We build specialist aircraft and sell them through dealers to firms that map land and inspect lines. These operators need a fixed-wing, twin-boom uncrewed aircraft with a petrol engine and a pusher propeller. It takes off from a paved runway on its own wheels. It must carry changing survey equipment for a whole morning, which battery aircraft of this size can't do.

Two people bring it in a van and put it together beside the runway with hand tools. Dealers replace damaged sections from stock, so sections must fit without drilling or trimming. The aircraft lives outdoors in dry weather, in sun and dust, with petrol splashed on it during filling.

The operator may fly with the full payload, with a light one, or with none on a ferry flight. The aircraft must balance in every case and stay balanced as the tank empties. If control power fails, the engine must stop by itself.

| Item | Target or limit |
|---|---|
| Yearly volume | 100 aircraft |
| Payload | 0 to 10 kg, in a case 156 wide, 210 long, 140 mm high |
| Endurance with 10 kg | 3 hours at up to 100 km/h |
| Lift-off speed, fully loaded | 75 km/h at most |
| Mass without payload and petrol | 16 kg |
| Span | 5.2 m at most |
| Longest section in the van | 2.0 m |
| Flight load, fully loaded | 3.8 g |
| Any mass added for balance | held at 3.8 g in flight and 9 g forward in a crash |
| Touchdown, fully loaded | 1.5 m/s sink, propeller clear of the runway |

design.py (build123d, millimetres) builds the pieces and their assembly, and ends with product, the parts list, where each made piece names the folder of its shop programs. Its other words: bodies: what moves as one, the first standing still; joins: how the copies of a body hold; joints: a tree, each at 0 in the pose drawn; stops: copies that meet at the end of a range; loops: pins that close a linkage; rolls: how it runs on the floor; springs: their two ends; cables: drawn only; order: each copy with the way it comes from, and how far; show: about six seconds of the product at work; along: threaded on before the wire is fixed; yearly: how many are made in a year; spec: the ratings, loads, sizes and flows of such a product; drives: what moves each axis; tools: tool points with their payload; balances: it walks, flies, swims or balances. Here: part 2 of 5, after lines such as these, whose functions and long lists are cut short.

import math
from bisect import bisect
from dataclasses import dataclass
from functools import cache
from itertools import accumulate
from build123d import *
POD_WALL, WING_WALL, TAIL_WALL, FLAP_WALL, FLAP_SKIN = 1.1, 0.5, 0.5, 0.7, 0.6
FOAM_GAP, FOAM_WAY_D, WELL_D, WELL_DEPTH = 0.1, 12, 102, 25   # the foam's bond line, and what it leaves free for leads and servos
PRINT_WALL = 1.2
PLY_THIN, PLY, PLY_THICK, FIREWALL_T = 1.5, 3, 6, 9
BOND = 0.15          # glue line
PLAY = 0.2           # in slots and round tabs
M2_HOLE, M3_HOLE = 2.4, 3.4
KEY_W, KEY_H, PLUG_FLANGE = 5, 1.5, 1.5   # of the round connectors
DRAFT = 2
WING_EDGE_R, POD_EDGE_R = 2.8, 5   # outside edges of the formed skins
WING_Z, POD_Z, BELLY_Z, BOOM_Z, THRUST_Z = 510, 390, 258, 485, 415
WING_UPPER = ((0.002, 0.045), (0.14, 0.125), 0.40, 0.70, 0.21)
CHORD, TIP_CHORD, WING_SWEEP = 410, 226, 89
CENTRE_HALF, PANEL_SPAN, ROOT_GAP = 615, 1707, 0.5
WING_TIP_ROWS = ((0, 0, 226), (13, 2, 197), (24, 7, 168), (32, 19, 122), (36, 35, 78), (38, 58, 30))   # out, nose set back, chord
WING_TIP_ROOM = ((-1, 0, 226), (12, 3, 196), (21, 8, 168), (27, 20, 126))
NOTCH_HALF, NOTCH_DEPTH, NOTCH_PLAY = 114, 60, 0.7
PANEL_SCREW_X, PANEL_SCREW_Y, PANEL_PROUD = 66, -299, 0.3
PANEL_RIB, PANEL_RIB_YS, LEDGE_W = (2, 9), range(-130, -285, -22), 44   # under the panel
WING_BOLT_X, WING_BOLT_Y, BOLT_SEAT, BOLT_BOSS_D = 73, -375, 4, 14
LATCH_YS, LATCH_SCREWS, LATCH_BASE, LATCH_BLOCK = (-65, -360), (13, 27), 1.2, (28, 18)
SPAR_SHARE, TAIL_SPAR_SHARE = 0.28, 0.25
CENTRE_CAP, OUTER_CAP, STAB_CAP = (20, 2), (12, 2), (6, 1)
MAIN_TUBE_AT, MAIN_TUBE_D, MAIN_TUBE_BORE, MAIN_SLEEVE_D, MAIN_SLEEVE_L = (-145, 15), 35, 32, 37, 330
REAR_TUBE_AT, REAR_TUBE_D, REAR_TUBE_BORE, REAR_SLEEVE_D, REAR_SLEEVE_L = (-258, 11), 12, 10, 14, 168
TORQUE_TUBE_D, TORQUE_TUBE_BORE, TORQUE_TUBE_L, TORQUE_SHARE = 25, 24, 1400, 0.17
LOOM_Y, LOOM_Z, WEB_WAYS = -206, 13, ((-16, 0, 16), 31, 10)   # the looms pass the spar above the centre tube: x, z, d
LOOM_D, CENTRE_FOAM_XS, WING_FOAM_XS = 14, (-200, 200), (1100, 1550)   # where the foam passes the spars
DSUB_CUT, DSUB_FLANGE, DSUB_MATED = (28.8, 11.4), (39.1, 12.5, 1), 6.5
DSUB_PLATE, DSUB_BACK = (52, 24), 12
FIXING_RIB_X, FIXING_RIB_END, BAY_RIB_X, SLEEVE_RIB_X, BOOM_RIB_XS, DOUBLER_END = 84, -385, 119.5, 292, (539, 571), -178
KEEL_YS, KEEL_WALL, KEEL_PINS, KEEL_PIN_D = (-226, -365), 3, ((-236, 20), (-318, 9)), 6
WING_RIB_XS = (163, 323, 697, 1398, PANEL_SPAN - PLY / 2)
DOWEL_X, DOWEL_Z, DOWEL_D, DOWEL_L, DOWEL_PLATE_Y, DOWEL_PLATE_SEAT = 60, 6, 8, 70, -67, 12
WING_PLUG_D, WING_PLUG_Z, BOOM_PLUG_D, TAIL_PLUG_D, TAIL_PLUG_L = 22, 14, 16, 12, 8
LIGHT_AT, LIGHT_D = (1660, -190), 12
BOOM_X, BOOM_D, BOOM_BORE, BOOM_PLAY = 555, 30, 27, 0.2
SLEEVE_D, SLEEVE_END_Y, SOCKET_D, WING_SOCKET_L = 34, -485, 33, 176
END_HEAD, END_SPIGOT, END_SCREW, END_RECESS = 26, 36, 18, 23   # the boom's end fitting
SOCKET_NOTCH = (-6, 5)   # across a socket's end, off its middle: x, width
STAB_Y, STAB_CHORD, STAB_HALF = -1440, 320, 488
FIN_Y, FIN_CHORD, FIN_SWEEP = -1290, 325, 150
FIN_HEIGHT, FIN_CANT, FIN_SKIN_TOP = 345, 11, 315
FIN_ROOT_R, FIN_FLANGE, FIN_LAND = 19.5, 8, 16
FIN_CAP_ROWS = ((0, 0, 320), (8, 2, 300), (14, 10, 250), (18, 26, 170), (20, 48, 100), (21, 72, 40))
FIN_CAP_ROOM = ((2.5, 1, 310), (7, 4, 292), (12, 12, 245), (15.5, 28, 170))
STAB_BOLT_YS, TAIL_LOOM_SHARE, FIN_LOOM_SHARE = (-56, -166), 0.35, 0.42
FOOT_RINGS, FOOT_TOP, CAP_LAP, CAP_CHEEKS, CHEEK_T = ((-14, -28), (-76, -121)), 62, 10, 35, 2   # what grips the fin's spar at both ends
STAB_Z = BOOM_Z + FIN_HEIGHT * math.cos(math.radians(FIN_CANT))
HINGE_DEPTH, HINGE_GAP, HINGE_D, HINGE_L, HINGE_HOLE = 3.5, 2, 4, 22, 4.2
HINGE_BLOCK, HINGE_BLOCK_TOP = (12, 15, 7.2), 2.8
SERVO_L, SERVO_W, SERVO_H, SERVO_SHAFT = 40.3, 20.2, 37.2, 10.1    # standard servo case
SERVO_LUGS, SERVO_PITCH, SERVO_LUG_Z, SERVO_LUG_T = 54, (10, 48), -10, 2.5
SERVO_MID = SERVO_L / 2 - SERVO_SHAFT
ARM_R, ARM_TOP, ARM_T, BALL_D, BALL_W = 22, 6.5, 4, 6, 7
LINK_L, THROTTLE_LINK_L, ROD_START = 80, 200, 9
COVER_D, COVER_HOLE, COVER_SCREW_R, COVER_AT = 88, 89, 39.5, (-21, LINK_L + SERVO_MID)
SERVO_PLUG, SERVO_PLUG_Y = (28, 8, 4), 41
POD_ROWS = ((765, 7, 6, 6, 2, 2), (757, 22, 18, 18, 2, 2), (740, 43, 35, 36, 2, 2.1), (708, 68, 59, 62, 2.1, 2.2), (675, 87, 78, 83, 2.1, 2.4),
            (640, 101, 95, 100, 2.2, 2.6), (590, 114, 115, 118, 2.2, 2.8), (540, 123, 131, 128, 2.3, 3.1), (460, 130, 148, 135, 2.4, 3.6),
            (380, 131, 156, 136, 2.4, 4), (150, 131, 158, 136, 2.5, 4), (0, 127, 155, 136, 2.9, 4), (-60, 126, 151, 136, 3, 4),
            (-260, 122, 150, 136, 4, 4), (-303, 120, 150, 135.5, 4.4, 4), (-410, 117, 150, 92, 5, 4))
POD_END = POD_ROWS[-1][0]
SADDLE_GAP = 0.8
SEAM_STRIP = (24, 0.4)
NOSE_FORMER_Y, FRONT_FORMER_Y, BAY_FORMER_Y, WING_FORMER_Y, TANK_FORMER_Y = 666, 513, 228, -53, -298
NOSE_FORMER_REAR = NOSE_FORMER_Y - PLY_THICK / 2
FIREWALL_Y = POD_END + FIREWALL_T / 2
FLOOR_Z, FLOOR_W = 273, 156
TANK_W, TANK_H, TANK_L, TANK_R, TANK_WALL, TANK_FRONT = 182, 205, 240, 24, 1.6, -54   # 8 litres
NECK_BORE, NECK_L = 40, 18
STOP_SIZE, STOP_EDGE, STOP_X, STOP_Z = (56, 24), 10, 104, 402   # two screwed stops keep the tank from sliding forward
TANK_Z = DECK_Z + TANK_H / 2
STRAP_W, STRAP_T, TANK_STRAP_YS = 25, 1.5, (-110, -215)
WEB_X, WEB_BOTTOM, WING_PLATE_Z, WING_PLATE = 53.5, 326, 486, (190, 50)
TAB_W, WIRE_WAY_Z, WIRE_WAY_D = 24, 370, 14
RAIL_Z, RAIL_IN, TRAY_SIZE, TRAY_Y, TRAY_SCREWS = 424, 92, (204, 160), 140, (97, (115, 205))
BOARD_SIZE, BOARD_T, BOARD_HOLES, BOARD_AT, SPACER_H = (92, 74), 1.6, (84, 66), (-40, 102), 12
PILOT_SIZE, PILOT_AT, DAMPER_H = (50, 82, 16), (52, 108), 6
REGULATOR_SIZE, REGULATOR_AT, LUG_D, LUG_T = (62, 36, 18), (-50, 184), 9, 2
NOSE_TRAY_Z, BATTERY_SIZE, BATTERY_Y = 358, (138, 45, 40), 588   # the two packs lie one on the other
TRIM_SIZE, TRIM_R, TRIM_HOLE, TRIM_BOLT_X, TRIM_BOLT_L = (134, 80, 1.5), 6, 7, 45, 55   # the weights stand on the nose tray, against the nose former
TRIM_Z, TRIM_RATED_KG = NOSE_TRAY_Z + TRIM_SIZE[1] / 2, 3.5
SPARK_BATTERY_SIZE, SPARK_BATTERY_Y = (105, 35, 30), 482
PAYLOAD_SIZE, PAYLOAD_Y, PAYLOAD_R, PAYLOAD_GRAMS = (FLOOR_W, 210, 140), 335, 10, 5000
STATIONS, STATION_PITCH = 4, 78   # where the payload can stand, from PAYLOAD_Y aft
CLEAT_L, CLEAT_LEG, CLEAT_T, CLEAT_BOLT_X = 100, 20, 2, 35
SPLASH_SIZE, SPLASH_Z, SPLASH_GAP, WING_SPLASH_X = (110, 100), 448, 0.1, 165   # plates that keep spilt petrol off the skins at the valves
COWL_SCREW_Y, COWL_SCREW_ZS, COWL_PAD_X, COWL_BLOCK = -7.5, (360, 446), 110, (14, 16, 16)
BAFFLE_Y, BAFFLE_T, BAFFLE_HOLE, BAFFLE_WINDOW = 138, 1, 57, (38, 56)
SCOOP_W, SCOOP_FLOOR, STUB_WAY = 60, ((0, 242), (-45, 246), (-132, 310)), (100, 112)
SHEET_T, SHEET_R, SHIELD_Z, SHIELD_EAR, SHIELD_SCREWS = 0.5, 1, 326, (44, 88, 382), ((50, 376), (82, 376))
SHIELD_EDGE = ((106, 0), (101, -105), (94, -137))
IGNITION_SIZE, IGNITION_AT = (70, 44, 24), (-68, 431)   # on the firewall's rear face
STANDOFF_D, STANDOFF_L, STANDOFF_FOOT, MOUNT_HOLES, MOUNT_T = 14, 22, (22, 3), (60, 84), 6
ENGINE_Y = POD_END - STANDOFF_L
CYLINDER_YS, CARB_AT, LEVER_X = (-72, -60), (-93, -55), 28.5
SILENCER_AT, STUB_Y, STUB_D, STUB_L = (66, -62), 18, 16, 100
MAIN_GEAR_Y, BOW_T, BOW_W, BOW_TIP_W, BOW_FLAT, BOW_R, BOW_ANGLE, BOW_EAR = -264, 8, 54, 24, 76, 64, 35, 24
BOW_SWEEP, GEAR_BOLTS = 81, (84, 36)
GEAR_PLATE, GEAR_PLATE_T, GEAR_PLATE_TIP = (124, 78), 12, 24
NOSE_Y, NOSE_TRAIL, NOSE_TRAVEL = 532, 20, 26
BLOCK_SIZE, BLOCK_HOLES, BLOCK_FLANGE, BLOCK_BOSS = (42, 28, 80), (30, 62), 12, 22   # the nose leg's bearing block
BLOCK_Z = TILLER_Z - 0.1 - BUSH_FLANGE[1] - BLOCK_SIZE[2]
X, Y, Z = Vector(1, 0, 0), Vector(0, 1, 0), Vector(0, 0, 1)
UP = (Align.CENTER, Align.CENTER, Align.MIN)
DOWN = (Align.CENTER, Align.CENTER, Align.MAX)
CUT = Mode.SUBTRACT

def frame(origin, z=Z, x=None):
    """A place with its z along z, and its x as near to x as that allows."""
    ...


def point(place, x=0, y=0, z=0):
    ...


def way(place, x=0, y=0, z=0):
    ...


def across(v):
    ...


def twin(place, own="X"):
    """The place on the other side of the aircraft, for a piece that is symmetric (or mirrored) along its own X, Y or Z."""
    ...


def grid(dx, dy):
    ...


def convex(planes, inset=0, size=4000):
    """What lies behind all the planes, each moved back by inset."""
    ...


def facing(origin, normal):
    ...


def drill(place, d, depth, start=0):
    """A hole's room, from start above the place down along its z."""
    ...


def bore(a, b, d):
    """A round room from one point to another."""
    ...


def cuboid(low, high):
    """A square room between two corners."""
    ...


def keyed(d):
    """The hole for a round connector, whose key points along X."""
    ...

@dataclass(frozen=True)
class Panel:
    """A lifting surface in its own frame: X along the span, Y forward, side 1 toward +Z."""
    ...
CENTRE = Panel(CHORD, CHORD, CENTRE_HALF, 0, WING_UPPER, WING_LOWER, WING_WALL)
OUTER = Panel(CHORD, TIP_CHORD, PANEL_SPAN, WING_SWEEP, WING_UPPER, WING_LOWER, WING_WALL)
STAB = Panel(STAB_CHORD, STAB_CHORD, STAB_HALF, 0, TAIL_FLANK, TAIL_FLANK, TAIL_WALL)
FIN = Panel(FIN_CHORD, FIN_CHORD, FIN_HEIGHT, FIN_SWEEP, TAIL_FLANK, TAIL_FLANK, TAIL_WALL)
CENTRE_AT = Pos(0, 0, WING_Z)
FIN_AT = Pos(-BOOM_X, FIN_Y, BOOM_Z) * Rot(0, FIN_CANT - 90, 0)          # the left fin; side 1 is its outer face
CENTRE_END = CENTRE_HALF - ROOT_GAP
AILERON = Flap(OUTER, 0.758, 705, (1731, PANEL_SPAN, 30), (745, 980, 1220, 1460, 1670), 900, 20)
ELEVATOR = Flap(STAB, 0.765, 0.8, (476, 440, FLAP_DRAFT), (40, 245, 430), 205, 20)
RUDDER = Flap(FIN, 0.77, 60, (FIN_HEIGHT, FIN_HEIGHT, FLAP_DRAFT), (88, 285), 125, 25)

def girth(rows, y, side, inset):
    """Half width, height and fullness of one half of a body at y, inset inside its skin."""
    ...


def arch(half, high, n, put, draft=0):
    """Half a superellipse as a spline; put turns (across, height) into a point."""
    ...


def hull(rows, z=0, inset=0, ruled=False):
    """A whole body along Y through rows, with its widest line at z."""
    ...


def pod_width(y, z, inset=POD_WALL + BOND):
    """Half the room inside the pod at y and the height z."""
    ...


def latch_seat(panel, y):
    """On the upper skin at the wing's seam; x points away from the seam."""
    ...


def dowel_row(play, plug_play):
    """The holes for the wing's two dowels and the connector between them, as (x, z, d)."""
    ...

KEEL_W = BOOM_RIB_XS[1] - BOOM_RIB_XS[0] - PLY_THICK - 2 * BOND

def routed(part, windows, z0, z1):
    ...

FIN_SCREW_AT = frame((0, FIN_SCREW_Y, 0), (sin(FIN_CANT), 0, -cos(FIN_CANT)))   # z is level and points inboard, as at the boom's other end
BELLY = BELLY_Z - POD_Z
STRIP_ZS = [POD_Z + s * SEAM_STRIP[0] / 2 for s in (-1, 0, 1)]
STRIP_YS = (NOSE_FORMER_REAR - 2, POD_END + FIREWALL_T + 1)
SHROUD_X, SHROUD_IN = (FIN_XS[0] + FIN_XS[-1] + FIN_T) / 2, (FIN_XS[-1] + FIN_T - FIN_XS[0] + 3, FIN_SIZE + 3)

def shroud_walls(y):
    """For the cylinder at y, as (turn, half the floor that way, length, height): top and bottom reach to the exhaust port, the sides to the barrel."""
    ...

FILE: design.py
def folded(half, length, height):
    """A wall that is bent up at x = half from a floor on z = 0."""
    with BuildPart() as p:
        with BuildSketch(Plane.XZ):
            with Locations((half - SHEET_R, SHEET_T + SHEET_R)):
                Circle(SHEET_R + SHEET_T)
                Circle(SHEET_R, mode=CUT)
                Rectangle(5, 5, align=(Align.MIN, Align.MAX), mode=Mode.INTERSECT)
            with Locations((half, SHEET_T + SHEET_R)):
                Rectangle(SHEET_T, height - SHEET_T - SHEET_R, align=Align.MIN)
        extrude(amount=length / 2, both=True)
    return p.part


def make_shroud(y):
    """A tray on the baffle. It closes round the rear of a cylinder, so that the air reaches its window only between the fins"""
    walls = [folded(*sizes).rotate(Axis.Z, turn) for turn, *sizes in shroud_walls(y)]
    with BuildPart() as p:
        with BuildSketch():
            Rectangle(*(size - 2 * SHEET_R for size in SHROUD_IN))
            RectangleRounded(*BAFFLE_WINDOW, 6, mode=CUT)
        extrude(amount=SHEET_T)
        add(walls)
    return p.part


SHIELD_AT = Pos(0, POD_END, SHIELD_Z)


def shield_floor(y):
    """Of the right hand, with its hole for the stub of the cylinder at y."""
    front, inner = -SHEET_T - SHEET_R, SCOOP_W / 2
    with BuildSketch() as s:
        Polygon((inner, front), (inner, SHIELD_EDGE[-1][1]), *SHIELD_EDGE[:0:-1], (SHIELD_EDGE[0][0], front), align=None)
        with Locations((SILENCER_AT[0], y + STUB_Y - STANDOFF_L)):
            Circle(STUB_D / 2 + 3, mode=CUT)
    return s.sketch.face()


def make_heat_shield(y):
    """Stands between a silencer and both firewall and cowl, and is the floor of the cooling air's room"""
    x0, x1, top = SHIELD_EAR
    ear, floor = folded(-SHEET_T, x1 - x0, top - SHIELD_Z).rotate(Axis.Z, 90).moved(Pos((x0 + x1) / 2, 0, 0)), shield_floor(y)
    with BuildPart() as p:
        extrude(floor, amount=SHEET_T, dir=Z)
        add(ear)
        add([drill(frame((x, 0, z - SHIELD_Z), Y), M3_HOLE, 1) for x, z in SHIELD_SCREWS], mode=CUT)
    return p.part


# ---------------------------------------------------------------- printed ends and fairings
@cache
def make_wing_tip():
    """The right one."""
    x = PANEL_SPAN + BOND
    outside = OUTER.tip_body(WING_TIP_ROWS, x) - AILERON.recess(1)
    inside = OUTER.tip_body(WING_TIP_ROOM, x, PRINT_WALL + 0.4) - AILERON.recess(1, PRINT_WALL)
    with BuildPart() as p:
        add(outside.moved(Pos(-x, 0, 0)))
        add(inside.moved(Pos(-x, 0, 0)), mode=CUT)
    return p.part


CAP_AT = Pos(STAB_HALF + 0.2, STAB_Y, STAB_Z)   # the right one
CAP_SEAT, FIN_IN_CAP = 5, CAP_AT.inverse() * twin(FIN_AT, "Z")


def fin_cap_body(inset):
    """A rounded end for the stabiliser, on a stub of the fin that also lies under the stabiliser's end."""
    stub = FIN.whole(FIN_SKIN_TOP + BOND + inset, FIN_HEIGHT - 3, inset) - RUDDER.recess(1, inset)
    rows = FIN_CAP_ROOM if inset else FIN_CAP_ROWS
    end = STAB.tip_body(rows, 0, inset) - ELEVATOR.recess(1, inset + 0.5)
    seat = STAB.whole(-40, 2.5 if inset else 0, -0.4 - inset)
    return end + (stub.moved(FIN_IN_CAP) - seat)


def along_fin_spar(x0, x1, t):
    """A slab that is t thick round the fin's spar, from x0 to x1."""
    lean = math.hypot(1, FIN_SWEEP / FIN_HEIGHT)
    with BuildPart() as p:
        with BuildSketch():
            Polygon(*((x, spar_y(FIN, x) + s * lean * t / 2) for s, xs in ((-1, (x0, x1)), (1, (x1, x0))) for x in xs), align=None)
        extrude(amount=30, both=True)
    return p.part


CHEEKS_W, FIN_INSET = PLY + 2 * BOND + 2 * CHEEK_T, TAIL_WALL + BOND


def fin_cap_spigot():
    """In the fin's frame: a rim that the skins lap, and two cheeks on the spar."""
    low, top = FIN_SKIN_TOP - CAP_LAP, FIN_SKIN_TOP + BOND + 0.5
    rim = FIN.whole(low, top, FIN_INSET) - FIN.whole(low - 1, top + 1, FIN_INSET + PRINT_WALL)
    cheeks = along_fin_spar(FIN_SKIN_TOP - CAP_CHEEKS, top, CHEEKS_W) & FIN.whole(0, FIN_HEIGHT, FIN_INSET + 0.4)
    return (rim + cheeks).split(FIN_REAR.front(1)) - along_fin_spar(0, FIN_SKIN_TOP + BOND, PLY + 2 * BOND)


TAIL_PLUG_AT = frame((0, STAB.y(0, TAIL_LOOM_SHARE), 0), -X, Y)   # in the cap's frame


@cache
def make_fin_cap():
    outside, inside, spigot = fin_cap_body(0), fin_cap_body(PRINT_WALL + 0.2), fin_cap_spigot().moved(FIN_IN_CAP)
    seats, socket_hole = [frame((CAP_SEAT, y, 0), X) for y in STAB_BOLT_YS], keyed(TAIL_PLUG_D + PLAY).moved(TAIL_PLUG_AT)
    with BuildPart() as p:
        add(outside)
        add(inside.cut(*(drill(seat, 12, 6, 30) for seat in seats), drill(TAIL_PLUG_AT, TAIL_PLUG_D + 6, TAIL_PLUG_L - 2)), mode=CUT)
        add(spigot)
        add([drill(seat, 8, 0, 30) for seat in seats], mode=CUT)
        add([drill(seat, 4.5, 6) for seat in seats], mode=CUT)
        extrude(socket_hole, amount=TAIL_PLUG_L + 0.5, dir=X, mode=CUT)
        add(drill(TAIL_PLUG_AT, TAIL_PLUG_D + 2 * KEY_H + 2 * PLAY, PLUG_FLANGE), mode=CUT)
        add(drill(FIN_IN_CAP * frame((FIN_SKIN_TOP + 3, FIN.y(FIN_SKIN_TOP, TAIL_LOOM_SHARE), 0), X), 20, 4), mode=CUT)   # the elevator's lead
    return p.part


FOOT_GUSSET = ((SOCKET_D / 2, FOOT_RINGS[0][0]), (SOCKET_D / 2, FOOT_RINGS[1][0] - 10), (FOOT_TOP, FIN.y(FOOT_TOP, TAIL_SPAR_SHARE)), (FIN_ROOT_R - 1, FOOT_RINGS[0][0]))


def make_fin_foot():
    """Two rings round the boom's socket, and cheeks on the fin's spar"""
    cheeks = along_fin_spar(1, FOOT_TOP, CHEEKS_W) & FIN.whole(0, FIN_HEIGHT, FIN_INSET)
    slot = along_fin_spar(SOCKET_D / 2, FIN_HEIGHT, PLY + 2 * BOND)
    with BuildPart() as p:
        with BuildSketch():
            Polygon(*FOOT_GUSSET, align=None)
        extrude(amount=CHEEK_T / 2, both=True)
        add([bore((0, front, 0), (0, rear, 0), 2 * (FIN_ROOT_R - FIN_INSET) - PLAY) for front, rear in FOOT_RINGS])
        add(cheeks)
        add([slot, bore((0, 0, 0), (0, -FIN_CHORD, 0), SOCKET_D + 2 * BOND)], mode=CUT)
        add([drill(place, 9, 0, FIN_ROOT_R) for place in (FIN_SCREW_AT, frame(FIN_SCREW_AT.position, way(FIN_SCREW_AT, z=1).rotate(Axis.X, 180)))], mode=CUT)
    return p.part


SADDLE_AT = Pos(BOOM_X, -CHORD, BOOM_Z)
SADDLE_ROWS = ((222, 4, 30, 3, 6, 2), (198, 13, 30, 8, 6, 2), (160, 18, 30, 15, 6, 2), (115, 19.5, 30, 19.5, 6, 2), (55, 19.5, 30, 19.5, 6, 2), (1, 19.5, 30, 19.5, 6, 2))
SOCKET_FRONT = SLEEVE_END_Y + WING_SOCKET_L
WING_SCREW_Y = SOCKET_FRONT - PLY_THICK - END_SCREW


def make_boom_saddle():
    """Closes round the boom's socket under the wing. Its keel rises through the skin between two ribs, to which it is bonded and pinned"""
    own = SADDLE_AT.inverse() * CENTRE_AT
    skin = Plane(own * CENTRE.on(-1, 0, -300, -0.2))
    fore, aft, front = (y + CHORD for y in (*KEEL_YS, SOCKET_FRONT))
    body, room = hull(SADDLE_ROWS).split(skin), hull(SADDLE_ROWS, inset=2).split(skin.offset(2)) & cuboid((-30, front, -30), (30, fore + 14, 30))
    keel = cuboid((-KEEL_W / 2, aft, 12), (KEEL_W / 2, fore, 80)) & CENTRE.half(1, BOOM_X - 30, BOOM_X + 30, WING_WALL + 1, 40).moved(own)
    hollow = cuboid((KEEL_WALL - KEEL_W / 2, aft + KEEL_WALL, 12), (KEEL_W / 2 - KEEL_WALL, fore + 1, 90))
    crosswise = lambda y, z, d: bore(point(own, BOOM_X - 30, y, z), point(own, BOOM_X + 30, y, z), d)
    with BuildPart() as p:
        add([body, keel])
        add([room, hollow.cut(*(crosswise(*pin, KEEL_PIN_D + 5) for pin in KEEL_PINS))], mode=CUT)
        add([*(crosswise(*pin, KEEL_PIN_D + PLAY) for pin in KEEL_PINS), crosswise(*REAR_TUBE_AT, REAR_SLEEVE_D + 1)], mode=CUT)
        add(drill(frame((0, front, 0), Y), SOCKET_D + 2 * BOND, 120), mode=CUT)
        add(crosswise(WING_SCREW_Y, BOOM_Z - WING_Z, 9), mode=CUT)
    return p.part


# ================================================================ ribs and spars
def spar_y(panel, x):
    return panel.y(x, SPAR_SHARE if panel.upper == WING_UPPER else TAIL_SPAR_SHARE)


def rear_spar_y(flap, x):
    """The rear spar's middle, just ahead of the hinge wall."""
    a = point(flap.level(flap.start), y=HINGE_GAP + flap.panel.wall + 1.8 + PLY / 2)
    return a.Y + (x - a.X) * flap.axis.Y / flap.axis.X


def slot_width(panel, t):
    """For a plate that crosses the swept main spar."""
    lean = spar_y(panel, 0) - spar_y(panel, 1)
    return t * math.hypot(1, lean) + PLY * lean + PLAY


def rib_place(panel, x, t=PLY):
    return frame((x, panel.y(x + t / 2), 0), X, Y)


def rib(panel, x, t, holes, slots=(), cap=None, flap=None, cutout=None):
    """A rib with its nose at the origin. holes: (y, z or None for mid height, d) in the panel; slots: (y, thickness) of the spars that cross it."""
    lead, faces = panel.y(x + t / 2), (x - t / 2, x + t / 2)
    chord = lead - max(panel.y(f, 1) for f in faces)
    end = flap and lead - max(rear_spar_y(flap, f) for f in faces) - PLY / 2 / flap.axis.X - 0.1
    outline = Face(panel.outline(chord, panel.wall + BOND, lambda aft, h: Vector(-aft, h), end))
    with BuildPart() as p:
        with BuildSketch():
            add(outline)
            for y, z, d in holes:
                with Locations((y - lead, panel.mid(x, y) if z is None else z)):
                    Circle(d / 2, mode=CUT)
            for y, thick in slots:
                with Locations((y - lead, panel.mid(x, y))):
                    Rectangle(slot_width(panel, thick), 60, align=(Align.CENTER, Align.MAX), mode=CUT)
            for side in (1, -1) if cap else ():
                seat = panel.on(side, x, spar_y(panel, x), panel.wall + BOND)
                normal = way(seat, z=1)
                with Locations(Pos(seat.position.Y - lead, seat.position.Z) * Rot(0, 0, math.degrees(math.atan2(-normal.Y, normal.Z)))):
                    Rectangle(cap[0] + 3 * PLAY, 2 * cap[1] + PLAY, mode=CUT)
            if cutout:
                with Locations((LOOM_Y - lead, LOOM_Z)):
                    Rectangle(*cutout, mode=CUT)
        extrude(amount=t / 2, both=True)
    return p.part


MAIN_HOLE, REAR_HOLE, LOOM_HOLE = (*MAIN_TUBE_AT, MAIN_SLEEVE_D + PLAY), (*REAR_TUBE_AT, REAR_SLEEVE_D + PLAY), (LOOM_Y, LOOM_Z, LOOM_D)
END_RIB_X = CENTRE_HALF - PLY_THICK / 2


def servo_entry(flap, s):
    """Where the loom comes into a servo's well, along s."""
    return point(flap.module() * Pos(*COVER_AT), -s * (SERVO_PLUG[0] - 2), SERVO_PLUG_Y, 9)


def crossing(path, x):
    """The y and z of a path of straight legs at x."""
    a, b = next(leg for leg in zip(path, path[1:]) if leg[1].X > x)
    return tuple(a + (b - a) * ((x - a.X) / (b.X - a.X)))[1:]


# The ways that the foam leaves free: to aileron and light, to rudder and fin cap, and to the elevator
DSUB_REAR = Vector(PLY_THICK + PLY_THIN + DSUB_BACK, LOOM_Y, LOOM_Z)
WING_WAYS = ([DSUB_REAR + Y * 7, servo_entry(AILERON, 1)], [DSUB_REAR - Y * 7, OUTER.inside(AILERON.link, 0.66), point(OUTER.on(-1, *LIGHT_AT), -8, 0, -17)])
FIN_WAYS = ([FIN.inside(FIN_ROOT_R, FIN_LOOM_SHARE + 0.045), servo_entry(RUDDER, 1)],
            [FIN.inside(FIN_ROOT_R, FIN_LOOM_SHARE), FIN.inside(RUDDER.link, 0.3), FIN.inside(FIN_SKIN_TOP, TAIL_LOOM_SHARE)])
STAB_WAY = [STAB.inside(STAB_HALF - 16, TAIL_LOOM_SHARE), servo_entry(ELEVATOR, -1)]
TORQUE_AXIS = [OUTER.inside(x, TORQUE_SHARE) - Z * drop for x, drop in ((1, 3), (TORQUE_TUBE_L, 0))]   # at the root it passes under a latch


def torque_hole(x):
    return *crossing(TORQUE_AXIS, x), TORQUE_TUBE_D + 2.5 * PLAY


def light_holes(panel, x, *shares):
    """Lightening holes, which the foam passes too."""
    ys = [panel.y(x, share) for share in shares]
    return [(y, None, round(0.58 * (panel.z(1, x, y) - panel.z(-1, x, y)))) for y in ys]


def make_centre_rib(x, t, holes):
    return rib(CENTRE, x, t, [MAIN_HOLE, LOOM_HOLE, *holes], [(spar_y(CENTRE, x), PLY_THICK)], CENTRE_CAP)


def make_fixing_rib():
    """Joins both of the wing's fixings to spar and tube: the dowel plate lies on the step in its nose, and the bolt block grips its tail."""
    blank, nose = make_centre_rib(FIXING_RIB_X, PLY_THICK, []), DOWEL_PLATE_Y + PLY_THICK / 2
    with BuildPart() as p:
        add(blank)
        split(bisect_by=facing((nose, 0, 0), -X))
        split(bisect_by=facing((FIXING_RIB_END, 0, 0), X))
        add(cuboid((nose - PLY_THICK - BOND, DOWEL_PLATE_SEAT, -9), (0, 60, 9)), mode=CUT)
    return p.part


def make_bay_rib():
    """The foam is poured in by its rear hole."""
    return make_centre_rib(BAY_RIB_X, PLY, light_holes(CENTRE, BAY_RIB_X, 0.63))


SLEEVE_RIB_HOLES = light_holes(CENTRE, SLEEVE_RIB_X, 0.1, 0.19, 0.59, 0.67, 0.74)


def make_sleeve_rib():
    return make_centre_rib(SLEEVE_RIB_X, PLY_THICK, SLEEVE_RIB_HOLES)


def make_boom_rib():
    """Two grip the keel of each boom's saddle, and lead the tail's moment into the centre tube."""
    return make_centre_rib(BOOM_RIB_XS[0], PLY_THICK, [*light_holes(CENTRE, 0, 0.1, 0.19), REAR_HOLE, *((*pin, KEEL_PIN_D + PLAY) for pin in KEEL_PINS)])


def make_end_rib():
    """The receptacle's flange lies on its outer face."""
    return rib(CENTRE, PLY_THICK / 2, PLY_THICK, [*light_holes(CENTRE, 0, 0.1, 0.2, 0.73), MAIN_HOLE, REAR_HOLE], cutout=DSUB_CUT)


def make_root_rib():
    """Its window takes the receptacle's flange; the foam is poured in by its lightening holes."""
    x = PLY_THICK / 2
    return rib(OUTER, x, PLY_THICK, [*light_holes(OUTER, x, 0.07, 0.73), torque_hole(x), MAIN_HOLE, REAR_HOLE], cutout=[size + 1 for size in DSUB_FLANGE[:2]])


def make_plug_plate():
    """Behind the root rib, it holds the plug at the mated pair's distance."""
    with BuildPart() as p:
        with BuildSketch():
            RectangleRounded(*DSUB_PLATE, 3)
            Rectangle(*DSUB_CUT, mode=CUT)
        extrude(amount=PLY_THIN / 2, both=True)
    return p.part


def wing_rib_t(k):
    return PLY_THICK if k == 1 else PLY


def wing_rib_holes(k):
    return light_holes(OUTER, WING_RIB_XS[k], 0.07, 0.75 if k < 2 else 0.45)


def make_wing_rib(k):
    x = WING_RIB_XS[k]
    if k == len(WING_RIB_XS) - 1:
        return rib(OUTER, x, PLY, light_holes(OUTER, x, 0.15, 0.5), flap=AILERON)
    holes = [*wing_rib_holes(k), torque_hole(x), *((*crossing(path, x), FOAM_WAY_D + 1) for path in WING_WAYS if path[-1].X > x), *[REAR_HOLE, MAIN_HOLE][k:]]
    web = (spar_y(OUTER, x), PLY) if k else (spar_y(OUTER, x) + WEB_DOUBLER_Y / 2, PLY + WEB_DOUBLER_Y)
    return rib(OUTER, x, wing_rib_t(k), holes, [web], OUTER_CAP, AILERON if x > AILERON.start else None)


DOUBLER_STEP, WEB_DOUBLER_Y = PLY_THICK + 0.1, PLY + 0.1
CENTRE_DOUBLER_XS = (FIXING_RIB_X + DOUBLER_STEP, SLEEVE_RIB_X + DOUBLER_STEP, END_RIB_X - DOUBLER_STEP)
WING_DOUBLER_XS = (PLY_THICK / 2 + DOUBLER_STEP, WING_RIB_XS[1] - DOUBLER_STEP)


def make_doubler(panel, x, web, cap):
    """Bonded to a rib and to the spar's web, it takes the tube's force from the one to the other."""
    blank, lead = rib(panel, x, PLY_THICK, [MAIN_HOLE], cap=cap), panel.y(x + PLY_THICK / 2)
    with BuildPart() as p:
        add(blank)
        split(bisect_by=facing((spar_y(panel, x + PLY_THICK / 2) - web / 2 - 0.05 - lead, 0, 0), -X))
        split(bisect_by=facing((DOUBLER_END - lead, 0, 0), X))
    return p.part


STAB_END_X = STAB_HALF + 0.2 - PLY_THICK / 2
BLIND_NUTS = {4: (5.5, 5, 14), 5: (6.5, 8, 17), 6: (7.5, 5.5, 19)}   # hole for the barrel, its length, flange


def make_stab_end_rib():
    blank = rib(STAB, STAB_END_X, PLY_THICK, [*light_holes(STAB, 0, 0.09, 0.62), *((y, 0, BLIND_NUTS[4][0]) for y in STAB_BOLT_YS)], flap=ELEVATOR)
    return routed(blank, [keyed(TAIL_PLUG_D + PLAY).moved(Pos(TAIL_PLUG_AT.position.Y, 0))], -9, 9)

@dataclass(frozen=True)
class Spar:
    """An upright plate in a panel, from a to b in its plan."""
    panel: Panel
    a: tuple
    b: tuple
    cap: float = 0
    t: float = PLY

    @property
    def place(self):
        run = Vector(self.b) - Vector(self.a)
        return frame(self.a, run.cross(Z), run)

    def along(self, x):
        return (x - self.a[0]) / way(self.place, x=1).X

    def front(self, margin):
        """The plane so far ahead of it, facing forward."""
        return Plane(self.place * frame((0, 0, -self.t / 2 - margin), -Z))

    def cap_place(self, side):
        """A cap's outer face, from the spar's first end."""
        a, b = (self.panel.on(side, *end, self.panel.wall + BOND) for end in (self.a, self.b))
        return frame(a.position, way(a, z=1) - (run := (b.position - a.position).normalized()) * run.dot(way(a, z=1)), run)

    def rooms(self, holes=(), cap=None):
        """What it keeps free of foam, with its caps; the foam passes its holes."""
        end, half = self.along(self.b[0]) + 1, self.t / 2 + FOAM_GAP
        slab = cuboid((-1, -60, -half), (end, 60, half))
        for x, z, d in holes:
            slab -= drill(Pos(self.along(x), z), d - 2 * PLAY, 9, 9)
        strips = [cuboid((-1, -cap[0] / 2 - PLAY, -cap[1] - PLAY), (end, cap[0] / 2 + PLAY, 3)).moved(self.cap_place(side)) for side in (-1, 1)] if cap else []
        return [*strips, slab.moved(self.place)]

    def plate(self, ribs=(), holes=(), flap=None):
        """ribs: (x, thickness) of those that cross it; holes: (x, z, d); flap: the one whose hinges it carries."""
        panel, inset = self.panel, self.panel.wall + BOND + (self.cap and self.cap + 0.05)
        edge = lambda side, x, y: side * min(side * panel.z(side, x, y + s * self.t / 2, inset) for s in (-1, 1))
        corners = [(self.along(x), edge(side, x, y)) for side, (x, y) in ((-1, self.a), (-1, self.b), (1, self.b), (1, self.a))]
        hinges = [flap.axis_point(x) for x in flap.hinges] if flap else []
        hinges += [across(h) for h in hinges if self.a[0] < 0]
        with BuildPart() as p:
            with BuildSketch():
                Polygon(*corners, align=None)
                for x, t in ribs:
                    y = point(self.place, self.along(x)).Y
                    with Locations((self.along(x), panel.mid(x, y) - PLAY)):
                        Rectangle(slot_width(panel, t), 60, align=(Align.CENTER, Align.MIN), mode=CUT)
                for x, z, d in holes:
                    with Locations((self.along(x), z)):
                        Circle(d / 2, mode=CUT)
                for hinge in hinges:
                    with Locations(point(self.place.inverse(), *hinge).project_to_plane(Plane.XY) + Y * 10):
                        SlotCenterToCenter(20, HINGE_HOLE, rotation=90, mode=CUT)
            extrude(amount=self.t / 2, both=True)
        return p.part


def main_spar(panel, x0, x1, cap=0, t=PLY, ahead=0):
    return Spar(panel, (x0, spar_y(panel, x0) + ahead), (x1, spar_y(panel, x1) + ahead), cap, t)


def rear_spar(flap, x0, x1):
    return Spar(flap.panel, (x0, rear_spar_y(flap, x0)), (x1, rear_spar_y(flap, x1)))


CENTRE_IN, STAB_IN = CENTRE_HALF - PLY_THICK - BOND, STAB_END_X - PLY_THICK / 2 - BOND
CENTRE_WEB = main_spar(CENTRE, -CENTRE_IN, CENTRE_IN, CENTRE_CAP[1], PLY_THICK)
WING_WEB = main_spar(OUTER, PLY_THICK + BOND, PANEL_SPAN - PLY - BOND, OUTER_CAP[1])
WEB_DOUBLER = main_spar(OUTER, PLY_THICK + BOND, WING_RIB_XS[1] - PLY_THICK / 2 - BOND, OUTER_CAP[1], ahead=WEB_DOUBLER_Y)   # over the joiner's length
WING_REAR = rear_spar(AILERON, WING_RIB_XS[2] + PLY / 2 + BOND, PANEL_SPAN - BOND)
STAB_WEB, STAB_REAR = main_spar(STAB, -STAB_IN, STAB_IN, STAB_CAP[1]), rear_spar(ELEVATOR, -STAB_HALF, STAB_HALF)
FIN_WEB, FIN_REAR = main_spar(FIN, SOCKET_D / 2 + 0.8, FIN_SKIN_TOP - 0.7), rear_spar(RUDDER, FIN_ROOT_R + PLY_THICK, FIN_SKIN_TOP - 1)
CENTRE_RIBS = [(s * x, PLY if x == BAY_RIB_X else PLY_THICK) for s in (-1, 1) for x in (FIXING_RIB_X, BAY_RIB_X, SLEEVE_RIB_X, *BOOM_RIB_XS)]
CENTRE_WEB_HOLES, WING_WEB_HOLES = ([(x, panel.inside(x, SPAR_SHARE).Z, 14) for x in xs] for panel, xs in ((CENTRE, CENTRE_FOAM_XS), (OUTER, WING_FOAM_XS)))
STAB_WEB_HOLES, FIN_WEB_HOLES = ([(x, 0, 18) for x in xs] for xs in (range(-420, 421, 60), range(110, 261, 50)))


def make_centre_web():
    xs, z, d = WEB_WAYS
    return CENTRE_WEB.plate(CENTRE_RIBS, [*dowel_row(PLAY, 0)[::2], *((x, z, d) for x in xs), *CENTRE_WEB_HOLES])


def make_wing_web():
    return WING_WEB.plate([(x, wing_rib_t(k)) for k, x in enumerate(WING_RIB_XS[:-1])], WING_WEB_HOLES)


def make_web_doubler():
    return WEB_DOUBLER.plate([(WING_RIB_XS[0], PLY)])


def make_wing_rear_spar():
    return WING_REAR.plate(flap=AILERON)


def make_stab_web():
    return STAB_WEB.plate(holes=STAB_WEB_HOLES)


def make_stab_rear_spar():
    return STAB_REAR.plate(flap=ELEVATOR)


def make_fin_web():
    return FIN_WEB.plate(holes=FIN_WEB_HOLES)


def make_fin_rear_spar():
    return FIN_REAR.plate(flap=RUDDER)


def plate(length, width, t, holes=(), radius=0):
    """A flat rectangle about the origin. holes: (x, y, d)."""
    with BuildPart() as p:
        with BuildSketch() as s:
            Rectangle(length, width)
            if radius:
                fillet(s.vertices(), radius)
            for x, y, d in holes:
                with Locations((x, y)):
                    Circle(d / 2, mode=CUT)
        extrude(amount=t / 2, both=True)
    return p.part


BAY_W = 2 * FIXING_RIB_X - PLY_THICK - 2 * BOND
DOWEL_PLATE_EDGES = [CENTRE.z(side, 0, DOWEL_PLATE_Y + PLY_THICK / 2 * side, WING_WALL + BOND) for side in (-1, 1)]


def make_dowel_plate():
    """Its shoulders lie on the fixing ribs."""
    low, high = DOWEL_PLATE_EDGES
    edge = [(BAY_W / 2, low + 0.05), (BAY_W / 2, DOWEL_PLATE_SEAT), *((FIXING_RIB_X + PLY_THICK / 2, z) for z in (DOWEL_PLATE_SEAT, high - 0.05))]
    blank = deck([*edge, *((-x, z) for x, z in edge[::-1])], [], holes=dowel_row(PLAY, PLAY)[::2], t=PLY_THICK)
    return routed(blank, [keyed(WING_PLUG_D + PLAY).moved(Pos(0, WING_PLUG_Z))], -9, 9)


def make_panel_ledge():
    """Also backs the skin behind the top panel."""
    return plate(BAY_W, LEDGE_W, PLY, [(s * PANEL_SCREW_X, LEDGE_W / 4, M3_HOLE) for s in (-1, 1)])


def make_panel_tongue():
    return plate(150, 12, PLY, radius=3)


def make_wing_splash_plate():
    """Bonded under the wing beside a valve, where its skin is flat."""
    return plate(*SPLASH_SIZE, PRINT_WALL, radius=8)


def make_latch_block():
    first = PLY_THICK + 0.5 + LATCH_BLOCK[0] / 2
    return plate(*LATCH_BLOCK, PLY_THICK, [(x - first, 0, 2) for x in LATCH_SCREWS])


def latch_block_place(panel, y):
    crown = 0.25 if y == LATCH_YS[0] else 0.1
    return latch_seat(panel, y) * Pos(PLY_THICK + 0.5 + LATCH_BLOCK[0] / 2, 0, -WING_WALL - crown - PLY_THICK / 2)


def make_socket_plate():
    """Carries the connector in the bottom of a boom's socket. Its two ears lie in the socket's notch, one way round only."""
    hole = keyed(BOOM_PLUG_D + PLAY).rotate(Axis.Z, 180)
    with BuildPart() as p:
        with BuildSketch():
            with Locations((SOCKET_NOTCH[0], 0)):
                Rectangle(SOCKET_NOTCH[1] - PLAY, SOCKET_D)
            Circle((SOCKET_D - PLAY) / 2, mode=Mode.INTERSECT)
            Circle(BOOM_D / 2)
            add(hole, mode=CUT)
        extrude(amount=PLY_THICK / 2, both=True)
    return p.part


def make_joiner_stop():
    with BuildPart() as p:
        with BuildSketch():
            Circle(MAIN_TUBE_D / 2)
            Circle(2, mode=CUT)   # lets the air out
        extrude(amount=PLY / 2, both=True)
    return p.part


def make_bolt_block():
    """The right one. It fills the trailing edge at a wing bolt, and grips the fixing rib from both sides; its boss stands on the pod's wing plate."""
    faces = [Plane(Pos(0, -WING_BOLT_Y, 0) * CENTRE.on(side, 0, WING_BOLT_Y)) for side in (1, -1)]
    wedge = convex(faces, WING_WALL + BOND)
    foot = WING_PLATE_Z + PLY_THICK - WING_Z
    with BuildPart() as p:
        with BuildSketch():
            with Locations((WING_BOLT_X + 5, 0)):
                RectangleRounded(34, 34, 4)
            with Locations((FIXING_RIB_X, 0)):
                Rectangle(2 * PLY_THICK + 2, 40, align=(Align.CENTER, Align.MIN))
            with Locations((FIXING_RIB_X, FIXING_RIB_END - WING_BOLT_Y - BOND)):
                Rectangle(PLY_THICK + 2 * BOND, 60, align=(Align.CENTER, Align.MIN), mode=CUT)
        extrude(amount=20, both=True)
        add(wedge, mode=Mode.INTERSECT)
        with Locations((WING_BOLT_X, 0, BOLT_SEAT)):
            Cylinder(BOLT_BOSS_D / 2, BOLT_SEAT - foot, align=DOWN)
            Cylinder(BOLT_BOSS_D / 2 + 0.2, 12, align=UP, mode=CUT)
            Cylinder(3.3, 40, align=DOWN, mode=CUT)
    return p.part


# ================================================================ foam cores
# Each is poured into its closed panel while that lies in a jig; plugs and straws, which are drawn out afterwards, keep wells and ways free
def core(body, rooms):
    with BuildPart() as p:
        add(body)
        for room in rooms:
            add(room, mode=CUT)
    return p.part


def rib_room(panel, x, t, holes=(), ys=(-CHORD - 9, 9)):
    slab = cuboid((x - t / 2 - FOAM_GAP, ys[0], -60), (x + t / 2 + FOAM_GAP, ys[1], 60))
    for y, _, d in holes:
        slab -= drill(frame((x, y, panel.mid(x, y)), X), d - 2 * PLAY, 9, 9)
    return slab


def doubler_room(panel, x):
    return rib_room(panel, x, PLY_THICK + 2 * FOAM_GAP, ys=(DOUBLER_END - 2 * PLAY, spar_y(panel, x)))


def way_rooms(path):
    return [*(Solid.make_sphere(FOAM_WAY_D / 2 + 1).moved(Pos(bend)) for bend in path[1:-1]), *(bore(a, b, FOAM_WAY_D) for a, b in zip(path, path[1:]))]


def hinge_block_place(flap, x):
    """On the panel's side of the hinge."""
    return flap.level(x) * Pos(0, HINGE_GAP + flap.panel.wall + 1.8 + PLY + 0.05)


def flap_rooms(flap):
    """For the servo and the hinge blocks."""
    width, length, height = HINGE_BLOCK
    block = cuboid((-width / 2 - PLAY, -1, HINGE_BLOCK_TOP - height - PLAY), (width / 2 + PLAY, length + PLAY, 12))
    return [drill(flap.module() * Pos(*COVER_AT, WELL_DEPTH), WELL_D, WELL_DEPTH + 6), *(block.moved(hinge_block_place(flap, x)) for x in flap.hinges)]


@cache
def make_centre_foam():
    """The right one, from the bay rib to the boom rib."""
    x0, x1 = BAY_RIB_X + PLY / 2 + FOAM_GAP, BOOM_RIB_XS[0] - PLY_THICK / 2 - FOAM_GAP
    along = lambda y, z, d, start=0: bore((start, y, z), (CENTRE_HALF, y, z), d)
    return core(CENTRE.whole(x0, x1, WING_WALL + FOAM_GAP),
                [rib_room(CENTRE, SLEEVE_RIB_X, PLY_THICK, SLEEVE_RIB_HOLES), doubler_room(CENTRE, CENTRE_DOUBLER_XS[1]), *CENTRE_WEB.rooms(CENTRE_WEB_HOLES, CENTRE_CAP),
                 along(*MAIN_HOLE), along(*REAR_HOLE, CENTRE_END - REAR_SLEEVE_L - PLAY), along(*LOOM_HOLE)])


@cache
def make_wing_foam():
    """Of the right panel."""
    behind = convex([WING_REAR.front(FOAM_GAP), facing((WING_RIB_XS[2], 0, 0), -X)])
    sleeves = [bore((0, y, z), (ROOT_GAP + length + PLAY, y, z), d) for (y, z, d), length in ((MAIN_HOLE, MAIN_SLEEVE_L), (REAR_HOLE, REAR_SLEEVE_L))]
    latches = [cuboid((-20, -LATCH_BLOCK[1] / 2 - PLAY, -PLY_THICK), (LATCH_BLOCK[0] / 2 + PLAY, LATCH_BLOCK[1] / 2 + PLAY, 9)).moved(latch_block_place(OUTER, y)) for y in LATCH_YS]
    plug = cuboid((0, LOOM_Y - DSUB_PLATE[0] / 2 - 1, LOOM_Z - DSUB_PLATE[1] / 2 - 1), (DSUB_REAR.X + 4, LOOM_Y + DSUB_PLATE[0] / 2 + 1, LOOM_Z + DSUB_PLATE[1] / 2 + 1))
    return core(OUTER.whole(PLY_THICK + FOAM_GAP, PANEL_SPAN - PLY - FOAM_GAP, WING_WALL + FOAM_GAP),
                [behind, *(rib_room(OUTER, x, wing_rib_t(k), wing_rib_holes(k)) for k, x in enumerate(WING_RIB_XS[:-1])), *(doubler_room(OUTER, x) for x in WING_DOUBLER_XS),
                 *WING_WEB.rooms(WING_WEB_HOLES, OUTER_CAP), *WEB_DOUBLER.rooms(), *sleeves, bore(TORQUE_AXIS[0], TORQUE_AXIS[1] + X * 2, TORQUE_TUBE_D + 2 * PLAY),
                 *latches, plug, drill(OUTER.on(-1, *LIGHT_AT), 2 * LIGHT_D, 23, 3), *flap_rooms(AILERON), *(room for path in WING_WAYS for room in way_rooms(path))])


def make_stab_foam():
    end = STAB_IN + BOND - FOAM_GAP
    loop = cuboid((-50, 30, -6), (-15, 66, 16)).moved(ELEVATOR.module() * Pos(*COVER_AT))   # of the servo's lead
    nuts = [bore((end - 3, y, 0), (end + 3, y, 0), BLIND_NUTS[4][2] + 1) for y in STAB_BOLT_YS]
    right = [*flap_rooms(ELEVATOR), loop, *nuts, bore(STAB_WAY[0] - X * 2, STAB_WAY[0] + X * 16, TAIL_PLUG_D + 4), *way_rooms(STAB_WAY)]
    return core(STAB.whole(-end, end, TAIL_WALL + FOAM_GAP).split(STAB_REAR.front(FOAM_GAP)), [*STAB_WEB.rooms(STAB_WEB_HOLES, STAB_CAP), *right, *(room.mirror(Plane.YZ) for room in right)])


@cache
def make_fin_foam():
    """Of the left fin, from its root to the cap's rim."""
    with BuildPart() as gusset:
        with BuildSketch():
            Polygon(*FOOT_GUSSET, align=None)
            offset(amount=PLAY, kind=Kind.INTERSECTION)
        extrude(amount=CHEEK_T / 2 + PLAY, both=True)
    cheeks = [along_fin_spar(*xs, CHEEKS_W + 2 * PLAY) for xs in ((0, FOOT_TOP + PLAY), (FIN_SKIN_TOP - CAP_CHEEKS - PLAY, FIN_HEIGHT))]
    return core(FIN.whole(FIN_REAR.a[0] + 1, FIN_SKIN_TOP - CAP_LAP - PLAY, TAIL_WALL + FOAM_GAP).split(FIN_REAR.front(FOAM_GAP)),
                [*FIN_WEB.rooms(FIN_WEB_HOLES), *cheeks, gusset.part, *flap_rooms(RUDDER), *(room for path in FIN_WAYS for room in way_rooms(path))])


# ================================================================ the pod's frame
def former_place(y):
    """x across, y up, from the pod's widest line."""
    return frame((0, y, POD_Z), -Y, X)


def former_outline(y, t, top=None):
    inset = POD_WALL + (BOND + 0.05 if y < NOSE_FORMER_Y else 0.05)     # in the nose only one edge meets the skin
    shapes = [[min(sizes) for sizes in zip(*(girth(POD_ROWS, y + f * t / 2, side, inset) for f in (-1, 1)))] for side in (1, -1)]
    face = Face(Wire([arch(*shape, lambda u, v: Vector(side * u, side * v), DRAFT) for shape, side in zip(shapes, (1, -1))]))
    if y < -NOTCH_DEPTH:
        top = CENTRE.z(-1, 0, y + t / 2) + WING_Z - SADDLE_GAP - inset
    low, high = BELLY + POD_WALL + BOND, (top or WING_Z + 100) - POD_Z
    face = (face & Face(Wire.make_polygon([(-200, low), (200, low), (200, high), (-200, high)]))).face()
    return face.fillet_2d(POD_EDGE_R, face.vertices().group_by(Axis.Y)[-1]) if y < -NOTCH_DEPTH else face


def former(y, t, top=None, holes=(), slots=(), windows=()):
    """holes: (x, z, d); slots: (x, z, width, height); windows: (x, z, width, height, radius); z as in the aircraft."""
    outline = former_outline(y, t, top)
    strip = min(pod_width(y + f * t / 2, z, POD_WALL + BOND + SEAM_STRIP[1] + 0.1) for f in (-1, 1) for z in STRIP_ZS)
    with BuildPart() as p:
        with BuildSketch():
            add(outline)
            if STRIP_YS[1] < y < STRIP_YS[0]:
                with Locations((-strip - 5, 0), (strip + 5, 0)):
                    Rectangle(10, SEAM_STRIP[0] + 2 * PLAY, mode=CUT)
            for x, z, d in holes:
                with Locations((x, z - POD_Z)):
                    Circle(d / 2, mode=CUT)
            for x, z, width, height in slots:
                wider, higher = (max(0, 0.75 * t - size) for size in (width, height))   # the laser's narrowest slot; a tab lies on one flank
                with Locations((x + math.copysign(wider / 2, x), z - POD_Z + higher / 2)):
                    Rectangle(width + wider + PLAY, height + higher + PLAY, mode=CUT)
            for x, z, width, height, radius in windows:
                with Locations((x, z - POD_Z)):
                    RectangleRounded(width, height, radius, mode=CUT)
        extrude(amount=t / 2, both=True)
    return p.part


def wire_ways(x):
    return [(s * x, WIRE_WAY_Z, WIRE_WAY_D) for s in (-1, 1)]


TAB_X, WEB_TAB_ZS = 45, (WEB_BOTTOM + 24, WING_PLATE_Z - 24)
FLOOR_SLOTS = [(s * TAB_X, FLOOR_Z + PLY / 2, TAB_W, PLY) for s in (-1, 1)]
TRAY_SLOTS = [(s * TAB_X, NOSE_TRAY_Z - PLY / 2, TAB_W, PLY) for s in (-1, 1)]
WEB_SLOTS = [(s * WEB_X, z, PLY, TAB_W) for s in (-1, 1) for z in WEB_TAB_ZS]
TANK_WAY, TANK_TAB_X, TANK_TAB_W = TANK_W + 3, 72, 12
GEAR_PLATE_TOP = BELLY_Z + POD_WALL + 0.05 + GEAR_PLATE_T
THROTTLE_X, THROTTLE_Z = LEVER_X + BALL_W / 2, THRUST_Z + CARB_AT[1]
SPARK_WAY, FUEL_WAY, ROD_WAY = (-98, 382, 12), *((s * THROTTLE_X, THROTTLE_Z - ARM_R + 2, 16) for s in (-1, 1))
IGNITION_SCREWS = [(IGNITION_AT[0], IGNITION_AT[1] + s * (IGNITION_SIZE[0] + LUG_D) / 2) for s in (-1, 1)]


def make_nose_former():
    """Carries the trim weights; a fillet of thickened epoxy bonds its rim to both shells."""
    nuts = [(s * TRIM_BOLT_X, TRIM_Z, BLIND_NUTS[6][0]) for s in (-1, 1)]
    return former(NOSE_FORMER_Y, PLY_THICK, POD_Z + 34, [(0, POD_Z - 8, 54), *nuts], TRAY_SLOTS)


def make_front_former():
    """Carries the nose leg."""
    bolts = [(x, BLOCK_Z + BLOCK_SIZE[2] / 2 + z, 4.5) for x, z in grid(*BLOCK_HOLES)]
    return former(FRONT_FORMER_Y, PLY_THICK, POD_Z + 44, [*bolts, *((s * 62, 306, 26) for s in (-1, 1))], FLOOR_SLOTS + TRAY_SLOTS, [(0, 434, 204, 116, 24)])


def make_bay_former():
    return former(BAY_FORMER_Y, PLY, RAIL_Z, wire_ways(110), windows=[(0, FLOOR_Z + 100, TANK_WAY, 200, 12)])


def make_wing_former():
    """Takes the wing's dowels; the tank slides through it."""
    holes = [*((x, WING_Z + z, d) for x, z, d in dowel_row(PLAY, PLAY)[::2]), *((s * STOP_X, STOP_Z, BLIND_NUTS[4][0]) for s in (-1, 1))]
    height = TANK_H + PLY + 2
    blank = former(WING_FORMER_Y, PLY_THICK, None, holes + wire_ways(108), windows=[(0, FLOOR_Z + height / 2, TANK_WAY, height, 12)])
    return routed(blank, [keyed(WING_PLUG_D + PLAY).moved(Pos(0, WING_Z + WING_PLUG_Z - POD_Z))], -9, 9)


def make_tank_former():
    holes = [(0, TANK_Z, NECK_BORE + 10), (0, 450, 60), (0, 312, 50), *wire_ways(100), *((s * 84, 430, 36) for s in (-1, 1))]
    slots = [*((s * TANK_TAB_X, FLOOR_Z + PLY / 2, TANK_TAB_W, PLY) for s in (-1, 1)), (0, GEAR_PLATE_TOP - GEAR_PLATE_T, GEAR_PLATE[0], 2 * GEAR_PLATE_T)]
    return former(TANK_FORMER_Y, PLY, None, holes, slots + WEB_SLOTS)


def make_firewall():
    holes = [(x, THRUST_Z + z, BLIND_NUTS[5][0]) for x, z in grid(*MOUNT_HOLES)] + [SPARK_WAY, FUEL_WAY, ROD_WAY]
    pilots = [(x, z, 2) for x, z in (*IGNITION_SCREWS, *((s * x, z) for s in (-1, 1) for x, z in SHIELD_SCREWS))]
    tabs = [(s * TAB_W, WING_PLATE_Z + PLY_THICK / 2, TAB_W, PLY_THICK) for s in (-1, 1)]
    return former(FIREWALL_Y, FIREWALL_T, None, holes + pilots, WEB_SLOTS + tabs)


def deck(outline, tabs, cuts=(), holes=(), t=PLY):
    """A flat board. tabs: (x, y, width, length); cuts: (x, y, width, length, radius); holes: (x, y, d)."""
    with BuildPart() as p:
        with BuildSketch():
            Polygon(*outline, align=None)
            for x, y, width, length in tabs:
                with Locations((x, y)):
                    Rectangle(width, length)
            for x, y, width, length, radius in cuts:
                with Locations((x, y)):
                    RectangleRounded(width, length, radius, mode=CUT)
            for x, y, d in holes:
                with Locations((x, y)):
                    Circle(d / 2, mode=CUT)
        extrude(amount=t / 2, both=True)
    return p.part


def oblong(width, length):
    return [(-width / 2, 0), (width / 2, 0), (width / 2, length), (-width / 2, length)]


def strap_slots(y, size):
    return [(0, y + s * (size[1] / 2 + 1), STRAP_W + 2, 4.4, 1.5) for s in (-1, 1)]


CLEAT_REACH = PAYLOAD_SIZE[1] / 2 + CLEAT_LEG - 8   # from the payload's middle to a stop's screws
CLEAT_BOLTS = [(s * CLEAT_BOLT_X, PAYLOAD_Y + CLEAT_REACH - k * STATION_PITCH) for k in range(STATIONS + 3) for s in (-1, 1)]


def make_bay_floor():
    """Its edges are bonded to the shell, but for where it lies in the formers."""
    length, bay = FRONT_FORMER_Y - PLY_THICK / 2 - WING_FORMER_Y, BAY_FORMER_Y - WING_FORMER_Y
    side = lambda a, b, n: [(pod_width(WING_FORMER_Y + y, FLOOR_Z) + 0.1, y) for y in (a + (b - a) * k / n for k in range(n + 1))]
    neck = lambda a, b: [(FLOOR_W / 2, a), (FLOOR_W / 2, b)]
    first, rear, front = PLY_THICK / 2 + PLAY, bay - PLY / 2 - PLAY, bay + PLY / 2 + PLAY
    edge = [*neck(0, first), *side(first, rear, 6), *neck(rear, front), *side(front, length, 12)]
    cuts = [*strap_slots(SPARK_BATTERY_Y - WING_FORMER_Y, SPARK_BATTERY_SIZE),
            *((s * (FLOOR_W / 2 + 1), PAYLOAD_Y - k * STATION_PITCH - WING_FORMER_Y, 4.4, STRAP_W + 2, 1.5) for s in (-1, 1) for k in range(STATIONS))]
    return deck([*edge, *((-x, y) for x, y in edge[::-1])], [(s * TAB_X, length, TAB_W, 2 * PLY_THICK) for s in (-1, 1)], cuts, [(x, y - WING_FORMER_Y, 4.5) for x, y in CLEAT_BOLTS])


def make_payload_stop():
    """An angle along X; the payload bears on the face at y = 0."""
    with BuildPart() as p:
        with BuildSketch(Plane.YZ):
            Rectangle(CLEAT_LEG, CLEAT_T, align=Align.MIN)
            Rectangle(CLEAT_T, CLEAT_LEG, align=Align.MIN)
        extrude(amount=CLEAT_L / 2, both=True)
        with Locations(*((s * CLEAT_BOLT_X, CLEAT_REACH - PAYLOAD_SIZE[1] / 2, CLEAT_T) for s in (-1, 1))):
            Hole(2.25)
    return p.part


def make_tank_tray():
    length = WING_FORMER_Y - TANK_FORMER_Y - PLY / 2 - PLAY
    return deck(oblong(FLOOR_W, length), [(s * TANK_TAB_X, 0, TANK_TAB_W, 2 * PLY) for s in (-1, 1)], [(0, y, 96, 70, 16) for y in (65, 175)])


STOP_ARM = STOP_SIZE[0] / 2 - STOP_EDGE


def make_tank_stop():
    return plate(*STOP_SIZE, PLY_THICK, [(STOP_ARM, 0, 4.5)], 4)


NOSE_TRAY_Y = FRONT_FORMER_Y + PLY_THICK / 2


def make_nose_tray():
    length = NOSE_FORMER_REAR - NOSE_TRAY_Y
    edge = [(pod_width(NOSE_TRAY_Y + length * k / 12, NOSE_TRAY_Z - PLY) + 0.1, length * k / 12) for k in range(13)]
    servo = (SERVO_MID - LINK_L, NOSE_Y - NOSE_TRAY_Y)
    cuts = [(0, 0, BLOCK_SIZE[0] + 2, 2 * BLOCK_SIZE[1] + 2, 1), (*servo, SERVO_L + 0.6, SERVO_W + 0.6, 0.5),
            *strap_slots(BATTERY_Y - NOSE_TRAY_Y, BATTERY_SIZE)]
    tabs = [(s * TAB_X, y, TAB_W, 2 * PLY_THICK) for s in (-1, 1) for y in (0, length)]
    holes = [(servo[0] + x, servo[1] + y, M2_HOLE) for y, x in grid(*SERVO_PITCH)]
    return deck([*edge, *((-x, y) for x, y in edge[::-1])], tabs, cuts, holes)


def make_trim_weight():
    """125 g. As many are bolted to the nose former as the loading table asks for, 28 at most."""
    return plate(*TRIM_SIZE, [(s * TRIM_BOLT_X, 0, TRIM_HOLE) for s in (-1, 1)], TRIM_R)


THROTTLE_SERVO_Y = ENGINE_Y + CARB_AT[0] + THROTTLE_LINK_L
FIREWALL_FRONT = POD_END + FIREWALL_T


def make_side_web():
    """x forward from the firewall, y up. The right one carries the throttle servo, the left one the filter; the hoses to filler and vent pass their windows."""
    length, height = TANK_FORMER_Y - PLY / 2 - FIREWALL_FRONT, WING_PLATE_Z - WEB_BOTTOM
    servo = (THROTTLE_SERVO_Y - SERVO_MID - FIREWALL_FRONT, THROTTLE_Z - WEB_BOTTOM)
    tabs = [(x, z - WEB_BOTTOM, 2 * t, TAB_W) for z in WEB_TAB_ZS for x, t in ((0, FIREWALL_T), (length, PLY))]
    bolts = [(servo[0] + x, servo[1] + y, M2_HOLE) for y, x in grid(*SERVO_PITCH)]
    return deck([(0, 0), (length, 0), (length, height), (0, height)], tabs, [(*servo, SERVO_L + 0.6, SERVO_W + 0.6, 0.5), (length / 2, 112, 70, 56, 12)], bolts)


def make_wing_plate():
    nuts = [(s * WING_BOLT_X, WING_BOLT_Y - FIREWALL_FRONT, BLIND_NUTS[6][0]) for s in (-1, 1)]
    return deck(oblong(*WING_PLATE), [(s * TAB_W, 0, TAB_W, 2 * FIREWALL_T) for s in (-1, 1)], holes=nuts, t=PLY_THICK)


def make_gear_plate():
    """Lies under the tank former, and reaches forward to the wing former against the bow's twist."""
    width, length = GEAR_PLATE
    edge = [(width / 2, -length / 2), (width / 2, length / 2 - 6), (GEAR_PLATE_TIP / 2, WING_FORMER_Y - PLY_THICK / 2 - BOND - MAIN_GEAR_Y)]
    return deck([*edge, *((-x, y) for x, y in edge[::-1])], [], holes=[(x, y, BLIND_NUTS[5][0]) for x, y in grid(*GEAR_BOLTS)], t=GEAR_PLATE_T)


RAIL_Y = WING_FORMER_Y + PLY_THICK / 2

def make_tray_rail():
    length = BAY_FORMER_Y + PLY / 2 - RAIL_Y
    edge = [(pod_width(RAIL_Y + length * k / 6, RAIL_Z + PLY) - RAIL_IN + 0.05, length * k / 6) for k in range(7)]
    return deck([(0, 0), *edge, (0, length)], [], holes=[(TRAY_SCREWS[0] - RAIL_IN, y - RAIL_Y, M3_HOLE) for y in TRAY_SCREWS[1]])


TRAY_BOLTS = [(s * TRAY_SCREWS[0], y) for s in (-1, 1) for y in TRAY_SCREWS[1]]
BOARD_BOLTS = [(BOARD_AT[0] + x, BOARD_AT[1] + y) for x, y in grid(*BOARD_HOLES)]
REGULATOR_BOLTS = [(REGULATOR_AT[0] + s * (REGULATOR_SIZE[0] + LUG_D) / 2, REGULATOR_AT[1]) for s in (-1, 1)]


def make_avionics_tray():
    screws = [(x, y - TRAY_Y, M3_HOLE) for x, y in TRAY_BOLTS + BOARD_BOLTS + REGULATOR_BOLTS]
    return plate(*TRAY_SIZE, PLY, [*screws, (BOARD_AT[0], BOARD_AT[1] - TRAY_Y, 40), (PILOT_AT[0], PILOT_AT[1] - TRAY_Y, 30)], 6)


def make_cowl_block():
    """Bonded to the firewall; z points out to the cowl's screw."""
    with BuildPart() as p:
        Box(COWL_BLOCK[1], COWL_BLOCK[2], COWL_BLOCK[0], align=DOWN)
        chamfer(p.edges().group_by(Axis.Z)[-1], 1)
        Cylinder(2, 9, align=DOWN, mode=CUT)
    return p.part
